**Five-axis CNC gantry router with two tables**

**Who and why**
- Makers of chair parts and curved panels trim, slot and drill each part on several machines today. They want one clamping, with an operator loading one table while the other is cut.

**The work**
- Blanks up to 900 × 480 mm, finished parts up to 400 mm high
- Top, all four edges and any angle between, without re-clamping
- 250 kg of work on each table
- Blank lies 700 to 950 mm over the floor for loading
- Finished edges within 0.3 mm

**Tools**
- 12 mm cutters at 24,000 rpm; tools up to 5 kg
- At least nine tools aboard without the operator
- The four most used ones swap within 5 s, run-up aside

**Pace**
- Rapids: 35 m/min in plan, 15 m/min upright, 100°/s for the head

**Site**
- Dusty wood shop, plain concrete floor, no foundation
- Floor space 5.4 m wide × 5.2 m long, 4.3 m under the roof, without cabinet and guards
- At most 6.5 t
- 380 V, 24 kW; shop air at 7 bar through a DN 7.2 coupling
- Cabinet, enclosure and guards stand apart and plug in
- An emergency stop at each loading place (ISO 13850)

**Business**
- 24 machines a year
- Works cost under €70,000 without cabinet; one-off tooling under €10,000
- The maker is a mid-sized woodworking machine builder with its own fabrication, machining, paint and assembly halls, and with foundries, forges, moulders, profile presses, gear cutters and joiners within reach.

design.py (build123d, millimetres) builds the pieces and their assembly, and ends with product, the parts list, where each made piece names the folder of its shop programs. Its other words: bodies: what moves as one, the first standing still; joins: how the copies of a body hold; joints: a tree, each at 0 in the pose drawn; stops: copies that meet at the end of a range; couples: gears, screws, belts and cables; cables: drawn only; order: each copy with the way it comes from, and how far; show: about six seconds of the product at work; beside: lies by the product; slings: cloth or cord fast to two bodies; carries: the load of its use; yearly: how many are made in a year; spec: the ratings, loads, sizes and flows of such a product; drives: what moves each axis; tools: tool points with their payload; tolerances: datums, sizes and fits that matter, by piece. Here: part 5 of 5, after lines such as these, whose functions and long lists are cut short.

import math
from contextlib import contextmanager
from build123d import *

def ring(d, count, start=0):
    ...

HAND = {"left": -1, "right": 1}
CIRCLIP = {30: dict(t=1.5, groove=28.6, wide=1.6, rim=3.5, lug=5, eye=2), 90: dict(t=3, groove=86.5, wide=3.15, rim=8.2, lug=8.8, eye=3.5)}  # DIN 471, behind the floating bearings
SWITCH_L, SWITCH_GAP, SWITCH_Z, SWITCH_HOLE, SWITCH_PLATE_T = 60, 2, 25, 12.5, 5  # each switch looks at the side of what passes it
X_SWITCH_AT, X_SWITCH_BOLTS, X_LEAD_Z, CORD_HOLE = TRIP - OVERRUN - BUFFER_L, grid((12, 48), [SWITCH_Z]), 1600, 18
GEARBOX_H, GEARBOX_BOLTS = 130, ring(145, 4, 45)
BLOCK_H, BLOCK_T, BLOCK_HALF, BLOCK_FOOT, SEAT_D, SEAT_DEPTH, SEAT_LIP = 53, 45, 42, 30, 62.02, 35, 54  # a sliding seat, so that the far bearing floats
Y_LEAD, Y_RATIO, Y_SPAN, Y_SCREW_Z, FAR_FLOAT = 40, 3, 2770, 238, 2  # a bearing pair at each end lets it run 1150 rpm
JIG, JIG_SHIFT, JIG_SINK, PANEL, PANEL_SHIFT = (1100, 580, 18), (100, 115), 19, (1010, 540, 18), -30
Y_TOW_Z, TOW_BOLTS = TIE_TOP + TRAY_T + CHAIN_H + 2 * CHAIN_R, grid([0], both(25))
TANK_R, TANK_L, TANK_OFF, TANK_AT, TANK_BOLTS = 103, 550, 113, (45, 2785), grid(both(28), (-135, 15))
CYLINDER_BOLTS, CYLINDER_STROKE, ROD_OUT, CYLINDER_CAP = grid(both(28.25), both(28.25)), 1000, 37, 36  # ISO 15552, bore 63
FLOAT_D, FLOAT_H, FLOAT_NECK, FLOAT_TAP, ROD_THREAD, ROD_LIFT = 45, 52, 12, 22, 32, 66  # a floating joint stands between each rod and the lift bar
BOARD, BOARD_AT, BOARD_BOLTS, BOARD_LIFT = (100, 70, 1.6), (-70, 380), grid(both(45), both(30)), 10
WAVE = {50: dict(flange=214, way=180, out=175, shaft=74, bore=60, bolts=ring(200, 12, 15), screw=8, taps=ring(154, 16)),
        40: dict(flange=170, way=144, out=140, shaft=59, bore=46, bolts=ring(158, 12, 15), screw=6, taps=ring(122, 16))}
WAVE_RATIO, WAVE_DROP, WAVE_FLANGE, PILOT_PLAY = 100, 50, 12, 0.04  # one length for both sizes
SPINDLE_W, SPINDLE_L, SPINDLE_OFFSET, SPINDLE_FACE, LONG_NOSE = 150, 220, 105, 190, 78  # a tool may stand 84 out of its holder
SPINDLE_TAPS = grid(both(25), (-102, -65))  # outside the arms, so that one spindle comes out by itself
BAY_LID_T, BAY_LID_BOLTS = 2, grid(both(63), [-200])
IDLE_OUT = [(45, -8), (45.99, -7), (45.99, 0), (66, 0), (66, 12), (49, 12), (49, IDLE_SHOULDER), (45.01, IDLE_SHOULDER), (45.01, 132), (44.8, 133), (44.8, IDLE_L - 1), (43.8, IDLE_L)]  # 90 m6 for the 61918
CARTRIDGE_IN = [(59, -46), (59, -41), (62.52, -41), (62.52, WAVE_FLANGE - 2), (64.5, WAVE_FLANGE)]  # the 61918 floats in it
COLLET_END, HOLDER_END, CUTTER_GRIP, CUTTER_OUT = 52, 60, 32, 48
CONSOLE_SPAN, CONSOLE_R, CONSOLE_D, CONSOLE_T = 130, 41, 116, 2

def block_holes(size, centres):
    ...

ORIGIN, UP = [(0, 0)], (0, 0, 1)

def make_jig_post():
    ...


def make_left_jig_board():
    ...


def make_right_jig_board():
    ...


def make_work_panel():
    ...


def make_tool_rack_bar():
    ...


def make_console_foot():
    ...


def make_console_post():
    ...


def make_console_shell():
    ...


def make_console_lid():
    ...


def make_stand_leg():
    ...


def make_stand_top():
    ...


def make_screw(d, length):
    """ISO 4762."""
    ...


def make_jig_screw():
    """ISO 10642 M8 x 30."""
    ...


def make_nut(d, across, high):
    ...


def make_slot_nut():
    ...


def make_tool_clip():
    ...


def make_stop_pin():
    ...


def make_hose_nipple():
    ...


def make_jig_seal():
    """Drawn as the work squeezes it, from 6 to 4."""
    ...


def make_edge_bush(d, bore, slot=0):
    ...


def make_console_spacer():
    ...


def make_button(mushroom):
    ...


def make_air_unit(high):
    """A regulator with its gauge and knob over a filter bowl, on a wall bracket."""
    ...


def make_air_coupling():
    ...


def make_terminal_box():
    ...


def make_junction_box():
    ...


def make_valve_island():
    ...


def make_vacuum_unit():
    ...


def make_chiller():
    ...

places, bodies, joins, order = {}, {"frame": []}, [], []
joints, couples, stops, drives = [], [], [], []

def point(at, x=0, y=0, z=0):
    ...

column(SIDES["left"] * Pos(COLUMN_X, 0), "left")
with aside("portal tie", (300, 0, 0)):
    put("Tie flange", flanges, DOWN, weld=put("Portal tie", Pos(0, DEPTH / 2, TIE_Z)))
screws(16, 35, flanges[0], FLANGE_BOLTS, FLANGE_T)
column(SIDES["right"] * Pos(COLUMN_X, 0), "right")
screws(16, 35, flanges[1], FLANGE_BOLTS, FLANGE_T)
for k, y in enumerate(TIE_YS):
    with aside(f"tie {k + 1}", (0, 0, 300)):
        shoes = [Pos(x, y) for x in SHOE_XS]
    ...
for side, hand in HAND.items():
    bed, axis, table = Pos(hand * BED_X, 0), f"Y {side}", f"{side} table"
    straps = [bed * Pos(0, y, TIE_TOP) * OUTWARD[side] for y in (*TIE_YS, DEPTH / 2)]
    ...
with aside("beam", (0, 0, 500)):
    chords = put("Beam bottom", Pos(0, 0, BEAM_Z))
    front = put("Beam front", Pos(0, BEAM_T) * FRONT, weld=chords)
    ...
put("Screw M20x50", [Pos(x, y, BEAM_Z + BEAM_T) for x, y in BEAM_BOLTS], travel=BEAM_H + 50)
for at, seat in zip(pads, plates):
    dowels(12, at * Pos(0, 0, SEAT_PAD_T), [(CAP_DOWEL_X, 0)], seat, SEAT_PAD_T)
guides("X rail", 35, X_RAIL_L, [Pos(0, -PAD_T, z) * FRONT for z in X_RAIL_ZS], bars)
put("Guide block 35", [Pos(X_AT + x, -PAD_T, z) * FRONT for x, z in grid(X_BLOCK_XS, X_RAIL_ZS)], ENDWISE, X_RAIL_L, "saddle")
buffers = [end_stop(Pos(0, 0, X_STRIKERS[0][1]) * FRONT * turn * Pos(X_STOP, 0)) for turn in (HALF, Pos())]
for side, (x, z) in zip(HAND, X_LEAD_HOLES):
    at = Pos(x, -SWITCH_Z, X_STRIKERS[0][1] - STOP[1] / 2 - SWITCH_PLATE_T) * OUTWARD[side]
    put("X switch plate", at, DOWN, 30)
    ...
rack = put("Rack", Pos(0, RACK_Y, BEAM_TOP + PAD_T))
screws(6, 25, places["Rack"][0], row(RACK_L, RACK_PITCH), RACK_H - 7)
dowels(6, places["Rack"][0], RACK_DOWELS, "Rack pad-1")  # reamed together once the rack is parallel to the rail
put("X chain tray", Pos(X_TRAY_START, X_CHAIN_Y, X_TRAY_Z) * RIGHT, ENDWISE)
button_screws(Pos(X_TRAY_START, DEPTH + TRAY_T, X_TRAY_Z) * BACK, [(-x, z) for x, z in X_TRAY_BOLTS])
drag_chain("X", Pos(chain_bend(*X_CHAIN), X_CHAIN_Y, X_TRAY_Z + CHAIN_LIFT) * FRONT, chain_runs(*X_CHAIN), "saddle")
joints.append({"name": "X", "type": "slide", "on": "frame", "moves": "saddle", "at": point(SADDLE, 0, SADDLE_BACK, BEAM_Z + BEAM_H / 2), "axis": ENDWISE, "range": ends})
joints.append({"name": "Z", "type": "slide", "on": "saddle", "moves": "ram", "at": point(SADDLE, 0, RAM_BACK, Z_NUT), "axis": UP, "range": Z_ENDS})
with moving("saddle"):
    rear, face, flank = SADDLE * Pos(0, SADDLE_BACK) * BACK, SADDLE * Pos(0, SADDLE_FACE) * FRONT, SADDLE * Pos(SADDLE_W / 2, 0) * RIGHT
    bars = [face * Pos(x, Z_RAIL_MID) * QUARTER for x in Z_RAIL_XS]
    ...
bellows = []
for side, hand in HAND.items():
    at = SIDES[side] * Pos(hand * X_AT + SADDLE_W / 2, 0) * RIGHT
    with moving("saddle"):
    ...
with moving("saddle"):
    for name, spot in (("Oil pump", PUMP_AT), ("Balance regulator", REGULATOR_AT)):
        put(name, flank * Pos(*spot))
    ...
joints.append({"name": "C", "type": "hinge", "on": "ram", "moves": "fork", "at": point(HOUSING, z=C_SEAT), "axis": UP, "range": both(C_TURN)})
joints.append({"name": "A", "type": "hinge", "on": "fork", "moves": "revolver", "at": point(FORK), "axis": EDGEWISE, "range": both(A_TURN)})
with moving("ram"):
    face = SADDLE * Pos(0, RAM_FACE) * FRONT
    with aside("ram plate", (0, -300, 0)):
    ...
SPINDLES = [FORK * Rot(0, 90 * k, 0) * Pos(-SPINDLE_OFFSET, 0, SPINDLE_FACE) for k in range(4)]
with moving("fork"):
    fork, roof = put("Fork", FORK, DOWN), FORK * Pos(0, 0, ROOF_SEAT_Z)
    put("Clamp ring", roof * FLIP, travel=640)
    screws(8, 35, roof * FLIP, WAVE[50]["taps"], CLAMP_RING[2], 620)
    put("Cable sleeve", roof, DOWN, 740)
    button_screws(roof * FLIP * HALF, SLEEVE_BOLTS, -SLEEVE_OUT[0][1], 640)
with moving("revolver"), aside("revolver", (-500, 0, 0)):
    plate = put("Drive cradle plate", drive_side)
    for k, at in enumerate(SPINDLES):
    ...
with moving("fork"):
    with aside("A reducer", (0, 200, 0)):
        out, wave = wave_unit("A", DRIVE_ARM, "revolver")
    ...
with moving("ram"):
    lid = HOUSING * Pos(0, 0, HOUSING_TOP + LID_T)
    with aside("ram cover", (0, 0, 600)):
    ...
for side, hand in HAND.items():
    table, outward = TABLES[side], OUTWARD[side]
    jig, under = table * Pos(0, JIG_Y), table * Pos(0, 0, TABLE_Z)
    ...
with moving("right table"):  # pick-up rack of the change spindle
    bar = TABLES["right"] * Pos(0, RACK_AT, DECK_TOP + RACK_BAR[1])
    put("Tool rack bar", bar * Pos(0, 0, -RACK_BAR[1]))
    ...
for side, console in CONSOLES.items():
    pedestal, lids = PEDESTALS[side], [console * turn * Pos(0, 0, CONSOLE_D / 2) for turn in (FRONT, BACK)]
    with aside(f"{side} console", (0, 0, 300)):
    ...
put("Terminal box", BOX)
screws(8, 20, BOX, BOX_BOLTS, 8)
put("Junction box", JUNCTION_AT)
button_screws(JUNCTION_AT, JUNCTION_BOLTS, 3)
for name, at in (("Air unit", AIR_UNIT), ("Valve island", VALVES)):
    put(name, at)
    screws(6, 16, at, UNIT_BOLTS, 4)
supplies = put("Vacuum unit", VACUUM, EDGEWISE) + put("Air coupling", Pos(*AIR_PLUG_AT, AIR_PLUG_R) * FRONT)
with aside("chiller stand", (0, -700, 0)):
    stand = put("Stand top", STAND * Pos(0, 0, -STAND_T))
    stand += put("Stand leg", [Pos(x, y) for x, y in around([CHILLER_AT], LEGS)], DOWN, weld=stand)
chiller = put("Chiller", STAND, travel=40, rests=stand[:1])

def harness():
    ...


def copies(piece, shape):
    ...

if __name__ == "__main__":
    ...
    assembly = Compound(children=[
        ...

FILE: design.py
        *copies("Slot nut", make_slot_nut()),  # Slot nut
        *copies("Jig post", make_jig_post()),  # Jig post
        *copies("Stop pin cylinder", make_stop_pin()),  # Stop pin cylinder
        *copies("Left jig board", make_left_jig_board()),  # Left jig board
        *copies("Jig screw", make_jig_screw()),  # Jig screw
        *copies("Hose nipple", make_hose_nipple()),  # Hose nipple
        *copies("Jig seal", make_jig_seal()),  # Jig seal
        *copies("Work panel", make_work_panel()),  # Work panel
        *copies("Right jig board", make_right_jig_board()),  # Right jig board
        *copies("Tool rack bar", make_tool_rack_bar()),  # Tool rack bar
        *copies("Screw M10x90", make_screw(10, 90)),  # Screw M10x90
        *copies("Tool clip", make_tool_clip()),  # Tool clip
        *copies("Console foot", make_console_foot()),  # Console foot
        *copies("Console post", make_console_post()),  # Console post
        *copies("Console shell", make_console_shell()),  # Console shell
        *copies("Console lid", make_console_lid()),  # Console lid
        *copies("Cord grommet", make_edge_bush(CORD_HOLE, 6)),  # Cord grommet
        *copies("Hold button", make_button(False)),  # Hold button
        *copies("Button nut", make_nut(22, 27, 6)),  # Button nut
        *copies("Start button", make_button(False)),  # Start button
        *copies("Emergency stop button", make_button(True)),  # Emergency stop button
        *copies("Console spacer", make_console_spacer()),  # Console spacer
        *copies("Terminal box", make_terminal_box()),  # Terminal box
        *copies("Air unit", make_air_unit(150)),  # Air unit
        *copies("Valve island", make_valve_island()),  # Valve island
        *copies("Air coupling", make_air_coupling()),  # Air coupling
        *copies("Junction box", make_junction_box()),  # Junction box
        *copies("Vacuum unit", make_vacuum_unit()),  # Vacuum unit
        *copies("Stand top", make_stand_top()),  # Stand top
        *copies("Stand leg", make_stand_leg()),  # Stand leg
        *copies("Chiller", make_chiller()),  # Chiller
    ])

STEEL, ALLOY, PROFILE, CAST = "mild steel S235", "aluminium 6061-T6", "aluminium 6063-T6", "aluminium A356"
PALE, WHITE, RED, BLACKENED = "#c4c9cf paint", "#e6e7e6 paint", "#b4302e paint", "blackened steel"


def made(material, finish, *names):
    return {name: {"folder": name.lower().replace(" ", "_"), "material": material, "finish": finish} for name in names}


def bought(what, material, finish, parts, threads=()):
    """parts: the grams of each piece of the unit; the threads are those of the first."""
    entries = {name: {"bought": what, "material": material, "finish": finish, "grams": grams} for name, grams in parts.items()}
    if threads:
        entries[next(iter(parts))]["threads"] = list(threads)
    return entries


def tapped(d, spots, start, end, along="Z", male=False, pitch=None):
    k, pitch = "XYZ".index(along), pitch or {3: 0.5, 5: 0.8, 6: 1, 8: 1.25, 10: 1.5, 20: 2.5}[d]
    return [{"male": male, "d": d, "pitch": pitch, "from": [*p[:k], start, *p[k:]], "to": [*p[:k], end, *p[k:]]} for p in spots]


SPINDLE_THREADS = [t for s in (-1, 1) for t in tapped(8, SPINDLE_TAPS, s * SPINDLE_W / 2, s * (SPINDLE_W / 2 - 16), "Y")] + tapped(5, BAY_LID_BOLTS, -SPINDLE_W / 2, 14 - SPINDLE_W / 2, "X")
BUTTON_THREAD = tapped(22, ORIGIN, 0, -42, male=True, pitch=1.5)
pieces = {
    **made(STEEL, PALE, "Column sole", "Column foot", "Foot cap", "Tie pad", "Column cheek", "Column outer wall", "Column inner wall", "Column cap"),
    **made(STEEL, PALE, "Portal tie", "Cross tie", "Tie flange", "Tie shoe", "Bed girder", "Bed strap", "Bed seat", "Bed end", "Y rail pad", "Y chain tray"),
    **made(STEEL, PALE, "Beam front", "Beam back", "Beam bottom", "Beam top", "Beam diaphragm", "Beam end", "Beam ear", "Ear floor", "Bellows end plate", "X rail pad", "Rack pad", "X chain tray"),
    **made(STEEL, PALE, "Saddle plate", "Z rail bar", "Saddle rim", "Saddle cheek", "Saddle shelf", "Saddle crown", "Saddle tow arm", "Cylinder bracket", "Console outrigger", "Console foot", "Console post", "Console shell", "Console lid"),
    **made(STEEL, PALE, "Beam pad", "Cover ledge", "Saddle pad", "Bearing pad", "Mesh lug", "X switch plate", "Y switch plate"),
    **made(STEEL, WHITE, "Bed cover", "Bed lid", "Ram plate", "Ram rib", "Housing lid", "Cable drum", "Drum cap", "Conduit", "Conduit stay"),
    **made(STEEL, RED, "Table plate", "Table skirt", "Table end", "Table tow arm", "Table riser", "Yoke pad", "Housing back", "Housing shell", "Housing floor", "Housing pan", "Housing rib"),
    **made(STEEL, BLACKENED, "X striker", "Z striker", "Table yoke", "Yoke gusset", "Ram nut block", "Gearbox plate", "Lift bar", "Motor plate"),
    **made(STEEL, "black paint", "Bearing block"),
    **made(STEEL, "zinc steel", "Stop block"),
    **made(STEEL, "grey paint", "Stand leg", "Stand top"),
    **made("steel C45", BLACKENED, "Drive trunnion", "Idle trunnion", "Bearing cartridge", "Motor pillar", "Clamp ring"),
    **made("aluminium 5052-H32", "#d0d2d0 paint", "Spindle lid"),
    **made(ALLOY, "aluminium", "Motor lantern", "Bellows frame", "Table deck", "Tool rack bar", "Drive cradle plate", "Idle cradle plate"),
    **made(ALLOY, "black anodised aluminium", "Slat spacer"),
    **made(PROFILE, "aluminium", "Slotted slat", "Jig post"),
    **made(CAST, WHITE, "Fork", "Arm cover"),
    **made("acetal (POM)", "white plastic", "Cable sleeve"),
    **made("plywood", "beech", "Left jig board", "Right jig board"),
    **made("FR4", "green plastic", "Sensor board"),
    "Red bearing block": {"folder": "bearing_block", "material": STEEL, "finish": RED},
    "Work panel": {"bought": "faced panel 1010 x 540 x 18", "material": "plywood", "finish": "#a88c7c paint", "prop": True},
    **{name: {"bought": name.replace("Screw", "ISO4762")} for name in places if name.startswith("Screw M")},  # class 12.9; all screws and nuts are set with medium thread lock
    "Button screw": {"bought": "ISO7380 M5x12"},
    "Jig screw": {"bought": "ISO10642 M8x30"},
    "Foot nut": {"bought": "ISO4032 M20"},
    "Rod nut": {"bought": "ISO4032 M16x1.5"},
    "Rod lock nut": {"bought": "ISO4035 M16x1.5"},
    "Chain nut": {"bought": "ISO7040 M5"},
    "Set screw": {"bought": "ISO4026 M6x6"},
    "Dowel 6x20": {"bought": "ISO2338 6x20"},
    **bought("hardened pull dowel ISO 8735, 8 x 24", "steel", "steel", {"Dowel 8x24": 8}),
    **bought("hardened diamond locating pin 8 x 24, with pulling thread", "steel", "steel", {"Diamond pin": 7}),
    **bought("hardened pull dowel ISO 8735, 12 x 28", "steel", "steel", {"Dowel 12x28": 22}),
    **bought("grease nipple DIN 71412 A, M6", "steel", "zinc steel", {"Grease nipple": 3}, tapped(6, ORIGIN, 0, -5.5, male=True)),
    **bought("T-slot nut, slot 8, M8", "steel", "zinc steel", {"Slot nut": 16}, tapped(8, ORIGIN, 0, -8)),
    **bought("levelling foot M20, pad 90, 40 kN", "steel", "zinc steel", {"Levelling foot": 790}, tapped(20, ORIGIN, 16, 85, male=True)),
    **bought("profile rail HGR35 x 4380", "steel", "steel", {"X rail": 29000}),  # two butted lengths with caps over the screws, drawn as one bare rail
    **bought("profile rail HGR30 x 4000", "steel", "steel", {"Y rail": 18800}),
    **bought("profile rail HGR30 x 1720", "steel", "steel", {"Z rail": 8000}),
    **bought("profile rail block HGH35CA, preloaded, with wipers", "steel", "steel", {"Guide block 35": 1900}, tapped(8, block_holes(35, ORIGIN), 55, 43)),
    **bought("profile rail block HGH30CA, preloaded, with wipers", "steel", "steel", {"Guide block 30": 1100}, tapped(8, block_holes(30, ORIGIN), 45, 35)),
    **bought("helical rack set, module 2: rack 4000 and pinion of 30 teeth with clamp hub, hardened and ground", "steel", "steel", {"Rack": 16400, "Pinion": 700}),  # two racks of 2000 with screws at 125, drawn as one with every second screw
    **bought("planetary gearbox 10:1, size 120, 230 N m, 3 arcmin, input clamp hub 22", "steel", "aluminium", {"X gearbox case": 5000, "X gearbox output": 2400, "X gearbox input": 500}, tapped(8, ring(145, 4), GEARBOX_H, GEARBOX_H - 15)),
    **bought("planetary gearbox 3:1, size 120, 130 N m, 3 arcmin, input clamp hub 22", "steel", "aluminium", {"Y gearbox case": 5000, "Y gearbox output": 2400, "Y gearbox input": 500}, tapped(8, ring(145, 4), GEARBOX_H, GEARBOX_H - 15)),
    **bought("AC servo motor, 130 frame, 400 V 2 kW, 6.4 N m, 3000 rpm, 23-bit absolute encoder", "steel", "black paint", {"Table servo stator": 6200, "Table servo rotor": 2600}),
    **bought("AC servo motor, 130 frame, 400 V 2.6 kW, 10 N m, 2500 rpm, 23-bit absolute encoder", "steel", "black paint", {"Axis servo stator": 8000, "Axis servo rotor": 3500}),
    **bought("AC servo motor, 130 frame, 400 V 2.6 kW, 10 N m, 2500 rpm, 23-bit absolute encoder, brake 16 N m", "steel", "black paint", {"Brake servo stator": 10000, "Brake servo rotor": 4200}),
    **bought("AC servo motor, 80 frame, 230 V 750 W, 2.4 N m, 3000 rpm (6000 at most), 23-bit absolute encoder, brake 3.8 N m", "steel", "black paint", {"Head servo stator": 2100, "Head servo rotor": 900}),
    **bought("ball screw 40 x 40, rolled C5, hardened, ends machined, with flanged nut", "steel", "steel", {"Y ball screw": 24800, "Y ball nut": 1500},
             tapped(30, ORIGIN, -3, 14, male=True, pitch=1.5) + tapped(30, ORIGIN, 3 - FAR_FLOAT - Y_SPAN, -17 - Y_SPAN, male=True, pitch=1.5)),
    **bought("ball screw 40 x 10, ground C5, hardened, ends machined, with flanged nut", "steel", "steel", {"Z ball screw": 14500, "Z ball nut": 1500}, tapped(30, ORIGIN, -3, 14, male=True, pitch=1.5)),
    **bought("angular contact bearing pair 7206 DB, 30 x 62 x 32, sealed", "steel", "steel", {"Thrust bearing outer ring": 250, "Thrust bearing inner ring": 170}),
    **bought("ball bearing 6206-2RS, 30 x 62 x 16", "steel", "steel", {"Support bearing outer ring": 120, "Support bearing inner ring": 85}),
    **bought("ball bearing 61918-2RS, 90 x 125 x 18", "steel", "steel", {"Trunnion bearing outer ring": 320, "Trunnion bearing inner ring": 280}),
    **bought("circlip DIN 471, 30 x 1.5", "spring steel", BLACKENED, {"Circlip 30": 3}),
    **bought("circlip DIN 471, 90 x 3", "spring steel", BLACKENED, {"Circlip 90": 45}),
    **bought("slip ring with rotary union: 13 rings 20 A 400 V, 8 signal rings, two water and two air passages, leak drain, flying leads", "aluminium", "aluminium", {"Rotary joint rotor": 2400, "Rotary joint stator": 1300}),
    **bought("precision lock nut M30 x 1.5", "steel", BLACKENED, {"Lock nut": 90}, tapped(30, ORIGIN, 0, 14, pitch=1.5)),
    **bought("disc coupling 56 x 65, clamp hubs 25 and 22, 40 N m", "aluminium", "aluminium", {"Coupling": 340}),
    **bought("disc coupling 64 x 65, clamp hubs 25, 60 N m", "aluminium", "aluminium", {"Table coupling": 450}),
    **bought("buffer 40 x 25 with M8 stud", "rubber", "#d8cfb0 plastic", {"Buffer": 45}, tapped(8, ORIGIN, 0, -14, male=True)),
    **bought("inductive limit switch M12, 24 V, normally closed, 4 range", "brass", "chrome", {"Limit switch": 40}, tapped(12, ORIGIN, 0, -SWITCH_L, male=True, pitch=1)),
    **bought("thin nut M12 x 1, as sold with switches and nipples", "brass", "chrome", {"Brass nut": 5}, tapped(12, ORIGIN, 0, 4, pitch=1)),
    **bought("air cylinder ISO 15552, bore 63, stroke 1000", "aluminium", "aluminium", {"Balance rod": 2950, "Balance cylinder": 5000}, tapped(16, ORIGIN, 0, -ROD_THREAD, male=True, pitch=1.5)),
    **bought("floating joint M16 x 1.5 for a piston rod, 2 of offset and 4 degrees, 10 kN", "steel", BLACKENED, {"Floating joint": 460},
             tapped(16, ORIGIN, 0, -ROD_THREAD, male=True, pitch=1.5) + tapped(16, ORIGIN, FLOAT_H, FLOAT_H - FLOAT_TAP, pitch=1.5)),
    **bought("strain wave reducer SHF-50-100-2UH, hollow, with crossed roller bearing and seals", "steel", "steel", {"C reducer output": 8200, "C reducer case": 2400, "C wave generator": 3900}, tapped(8, WAVE[50]["taps"], -WAVE_DROP, 22 - WAVE_DROP)),
    **bought("strain wave reducer SHF-40-100-2UH, hollow, with crossed roller bearing and seals", "steel", "steel", {"A reducer output": 4200, "A reducer case": 1400, "A wave generator": 2100}, tapped(6, WAVE[40]["taps"], -WAVE_DROP, 22 - WAVE_DROP)),
    **bought("pulley HTD 5M, 30 teeth, clamp hub 19", "aluminium", "aluminium", {"Motor pulley": 80}),
    **bought("pulley HTD 5M, 60 teeth, clamp hub 74", "aluminium", "aluminium", {"C pulley": 170}),
    **bought("pulley HTD 5M, 60 teeth, clamp hub 59", "aluminium", "aluminium", {"A pulley": 230}),
    **bought("toothed belt HTD 580-5M-15", "rubber", "black rubber", {"Toothed belt": 25}),
    **bought("spindle motor 380 V 7.5 kW, 6 N m, 24000 rpm, liquid-cooled, ER32 collet clamp, with thermal switch", "aluminium", "#d0d2d0 paint", {"Collet spindle case": 13500, "Collet spindle shaft": 4800}, SPINDLE_THREADS),
    **bought("spindle motor 380 V 7.5 kW, 6 N m, 24000 rpm, liquid-cooled, ISO 30 spring clamp 3500 N, with tool sensors and thermal switch", "aluminium", "#d0d2d0 paint", {"Change spindle case": 17000, "Change spindle shaft": 5200}, SPINDLE_THREADS),
    **bought("tool holder ISO 30 with ER32 collet clamp, balanced G2.5", "steel", "steel", {"Tool holder": 800}),
    **bought("carbide router cutter 12 x 80, two flutes", "steel", BLACKENED, {"Cutter": 65}),
    **bought("tool clip ISO 30", "acetal (POM)", "white plastic", {"Tool clip": 60}),
    **bought("pleated bellows of coated fabric, left, 330 to 4020 long", "fabric", "#1a1c22 plastic", {"Left bellows": 2400}),
    **bought("pleated bellows of coated fabric, right, 330 to 4020 long", "fabric", "#1a1c22 plastic", {"Right bellows": 2400}),
    **bought("drag chain 40 x 94, R140, 30 links, left", "PA6", "black plastic", {"Left chain bracket": 170, "Left drag chain": 3500}, tapped(5, TOW_BOLTS, 0, -4)),
    **bought("drag chain 40 x 94, R140, 30 links, right", "PA6", "black plastic", {"Right chain bracket": 170, "Right drag chain": 3500}, tapped(5, TOW_BOLTS, 0, -4)),
    **bought("drag chain 40 x 94, R140, 27 links", "PA6", "black plastic", {"X chain bracket": 170, "X drag chain": 3100}, tapped(5, TOW_BOLTS, 0, -4)),
    **bought("pop-up stop pin, air, bore 25", "aluminium", "dark grey paint", {"Stop pin cylinder": 380}, tapped(8, ORIGIN, 0, -11, male=True)),
    **bought("bulkhead hose nipple M12 x 1, set with sealant", "brass", "brass", {"Hose nipple": 26}, tapped(12, ORIGIN, 6, -8, male=True, pitch=1)),
    **bought("vacuum seal of closed-cell foam, 6 x 6, self-adhesive", "foam", "black rubber", {"Jig seal": 25}),
    **bought("blanking plug 172", "rubber", "#d8dcd8 plastic", {"Hatch plug": 160}),
    **bought("cable bush 40", "rubber", "black rubber", {"Cheek bush": 6}),
    **bought("split cable grommet 100", "rubber", "black rubber", {"Loom grommet": 60}),
    **bought("cable grommet 55", "rubber", "black rubber", {"Grommet": 18}),
    **bought("cable bush 28", "rubber", "black rubber", {"Conduit bush": 4}),
    **bought("cord grommet 18 with strain relief", "rubber", "black rubber", {"Cord grommet": 3}),
    **bought("hex spacer M3 x 10, male and female", "brass", "brass", {"Board spacer": 2}, tapped(3, ORIGIN, 0, -6, male=True) + tapped(3, ORIGIN, BOARD_LIFT, BOARD_LIFT - 7)),
    **bought("hex spacer M5 x 116", "aluminium", "aluminium", {"Console spacer": 35}, tapped(5, ORIGIN, 0, 14) + tapped(5, ORIGIN, CONSOLE_D, CONSOLE_D - 14)),
    **bought("push button 22 mm, amber, 24 V", "ABS", "orange plastic", {"Hold button": 30}, BUTTON_THREAD),
    **bought("push button 22 mm, green, 24 V", "ABS", "green plastic", {"Start button": 30}, BUTTON_THREAD),
    **bought("emergency stop button 22 mm, two normally closed contacts", "ABS", "red plastic", {"Emergency stop button": 50}, BUTTON_THREAD),
    **bought("ring nut M22 x 1.5", "PA6", "black plastic", {"Button nut": 2}, tapped(22, ORIGIN, 0, 6, pitch=1.5)),
    **bought("air filter and regulator G1/2, 7 bar", "aluminium", "dark grey paint", {"Air unit": 900}),
    **bought("quick coupling DN 7.2 with hose tail, for the shop's air", "brass", "brass", {"Air coupling": 130}),
    **bought("precision regulator with check valve, 5.5 bar", "aluminium", "grey paint", {"Balance regulator": 800}),
    **bought("lubrication pump 24 V, 1 litre", "ABS", "white plastic", {"Oil pump": 1500}),
    **bought("air receiver 16 litres, 11 bar, with relief valve 9 bar and drain", "steel", PALE, {"Air receiver": 8500}, tapped(8, TANK_BOLTS, 0, 12)),
    **bought("valve island 24 V IP65: four solenoid valves and a pressure switch", "aluminium", "dark grey paint", {"Valve island": 700}),
    **bought("vacuum unit: pump 400 V 1.5 kW 60 m3/h, 40 litre tank, filter, check valve, two latching valves 24 V, two vacuum switches", "steel", "grey paint", {"Vacuum unit": 70000}),
    **bought("terminal box IP54 with sockets and earth stud", "steel", PALE, {"Terminal box": 15000}),
    **bought("junction box IP65 with terminals and glands", "aluminium", "grey paint", {"Junction box": 380}),
    **bought("water chiller 230 V, 9 litres, with flow switch", "steel", WHITE, {"Chiller": 24000}),
}
pieces["Balance cylinder"]["threads"] = tapped(8, CYLINDER_BOLTS, 0, 18)
pieces["Balance rod"].update(material="steel", finish="chrome")
for d in CIRCLIP:
    pieces[f"Circlip {d}"]["flexible"] = True
for name in ("Left", "Right", "X"):
    pieces[f"{name} chain bracket"].update(material="steel", finish=BLACKENED)

product = {
    "name": "Five-axis CNC gantry router with two tables",
    "yearly": 24,
    "pieces": pieces,
    "bodies": bodies,
    "joins": joins,  # MAG fillet welds; each weldment is stress relieved and straightened, and its seats are then finished on a portal mill; their programs are written piece by piece
    "joints": joints,  # a slide's range runs from buffer to buffer; C and A end where the controller stops them
    "stops": stops,
    "couples": couples,
    "drives": drives,
    "tools": [{"on": "Cutter-3", "at": point(SPINDLES[2], z=COLLET_END + CUTTER_OUT), "payload_kg": 5},
              *({"on": f"{name}-1", "at": point(places[name][0], z=JIG[2]), "payload_kg": 250} for name in ("Left jig board", "Right jig board"))],
    "slings": [[name, "frame", "saddle"] for name in bellows],  # they fold along the top of the beam and never come taut
    # Supply, from the cabinet through the sockets of the terminal box; each supply has its breaker there, and every power cable carries the earth:
    #   400 V servo bus, four drives of 8 A (20 A peak): one 12 mm hybrid cable (4G2.5, encoder, brake) each to the X, Z and both Y servos.
    #   230 V servo bus, two drives of 4 A (14 A peak): one 10 mm hybrid cable (4G1.5, encoder, brake) each to the C and A servos.
    #   380 V, up to 800 Hz, 18 A from an 11 kW inverter, switched by four contactors: one 10 mm cable (4G2.5) to each spindle, by way of the slip ring.
    #   24 V, 10 A: brakes of Z, C and A from their drives' outputs; eight limit switches (5 mm), two consoles (6 mm, 8 from the junction box) and the chiller's flow switch (5 mm)
    #     to the controller's inputs; oil pump (6 mm); valve island with its pressure switch (7 mm); vacuum valves and switches (7 mm);
    #     sensor board (7 mm), which gathers the spindles' thermal switches and the two tool sensors (6 mm to the slip ring, and a 5 mm signal lead from there to each spindle).
    #   230 V, 3 A: chiller (8 mm). 400 V, 4 A through a contactor: vacuum pump (10 mm).
    # Safety: either emergency stop, or a door of the enclosure, opens both channels of the safety relay, which ramps all drives down, drops the brakes and then takes the torque off.
    #   A table at its loading place has its torque off until its guard input is clear and its own start button is pressed; a tool change waits for that.
    #   The enclosure with its door switches and guards stands apart, and plugs into the terminal box.
    # Vacuum: a table's hold button sets its latching valve. Under 0.5 bar its vacuum switch bars the start, or stops feed and spindle; the tank holds the work meanwhile.
    # Air at 7 bar, from the valve island, each by a valve and hose of its own: nose seals, tool release (only at standstill), and the stop pins of each table.
    #   The balance cylinders and their receiver are a shut circuit, topped up to 5.5 bar: 3.1 kN with the ram up, 4.1 kN at 7.3 bar with it down.
    # No water, air or vacuum enters the terminal box. The pump oils the rack and the Z screw; guide blocks and Y nuts are greased by hand, the nuts from the tow arms.
    # The rotary joint takes the turn of A. That of C twists 870 of loom, 230 degrees a metre, in cables and hoses rated for 360. Cable ties and tees are left out
    "cables": harness(),
    "order": order,
    "show": [
        {"move": {"X": 300, "Y right": 230, "Z": 120}, "seconds": 0.7},
        {"move": {"Z": -48, "spindle 3": 1440}, "seconds": 0.6},
        {"move": {"X": 950, "Y right": 400, "spindle 3": 5040}, "seconds": 1, "steady": True},
        {"move": {"X": 700, "Y right": 900, "Z": 0, "C": -90}, "seconds": 0.9},
        {"move": {"Z": -243}, "seconds": 0.8},
        {"move": {"Y right": 791, "spindle 4": 2880}, "seconds": 0.6},
        {"move": {"Y right": 900, "Z": 400}, "seconds": 1},
        {"move": {"X": -550, "Y left": 1700, "Y right": -900, "C": 90, "A": 135}, "seconds": 1.8},
        {"move": {"Z": 60, "C": 30, "A": 60, "spindle 2": 2880}, "seconds": 1},
        {"move": {"X": 0, "Y left": 0, "Y right": 0, "Z": 0, "C": 0, "A": 0}, "seconds": 1.5},
    ],
    "carries": [{"on": [f"{side.title()} jig board-1"], "newtons": 2450} for side in HAND],
    "tolerances": {
        "Bearing block": {"general": "ISO 2768-mK", "datums": [[0, -BLOCK_H, BLOCK_T / 2]], "features": [{"at": [SEAT_D / 2, 0, BLOCK_T / 2], "size": "JS7", "position": 0.05, "ra": 0.8}]},
        "Bearing cartridge": {"general": "ISO 2768-mK", "datums": [[73, 0, 0]], "features": [{"at": [CARTRIDGE_IN[2][0], 0, -30], "size": "JS7", "position": 0.05, "ra": 0.8}]},
        "Idle trunnion": {"general": "ISO 2768-mK", "datums": [[50, 0, 0]], "features": [{"at": [IDLE_OUT[7][0], 0, 115], "size": "js7", "position": 0.05, "ra": 0.8}]},
        "together": [["Column cap", "Beam pad"], ["Bed strap", "Cross tie"], ["Bed strap", "Portal tie"], ["Housing back", "Ram plate"], ["Drive cradle plate", "Drive trunnion"],
                     ["Bearing block", "Bed seat"], ["Bearing block", "Bearing pad"], ["Red bearing block", "Bearing pad"]],  # aligned, then reamed and pinned
    },
    "beside": stand + chiller + supplies,
    "spec": {"grams": 5500000, "volts": 380, "watts": 24000,
             "flows": [{"of": "air", "bar": 0.7, "in": point(at, z=-26), "out": point(at, 30, 0, JIG[2] - 2), "bore": 3} for at in places["Hose nipple"]]},  # a vacuum of 0.7
}
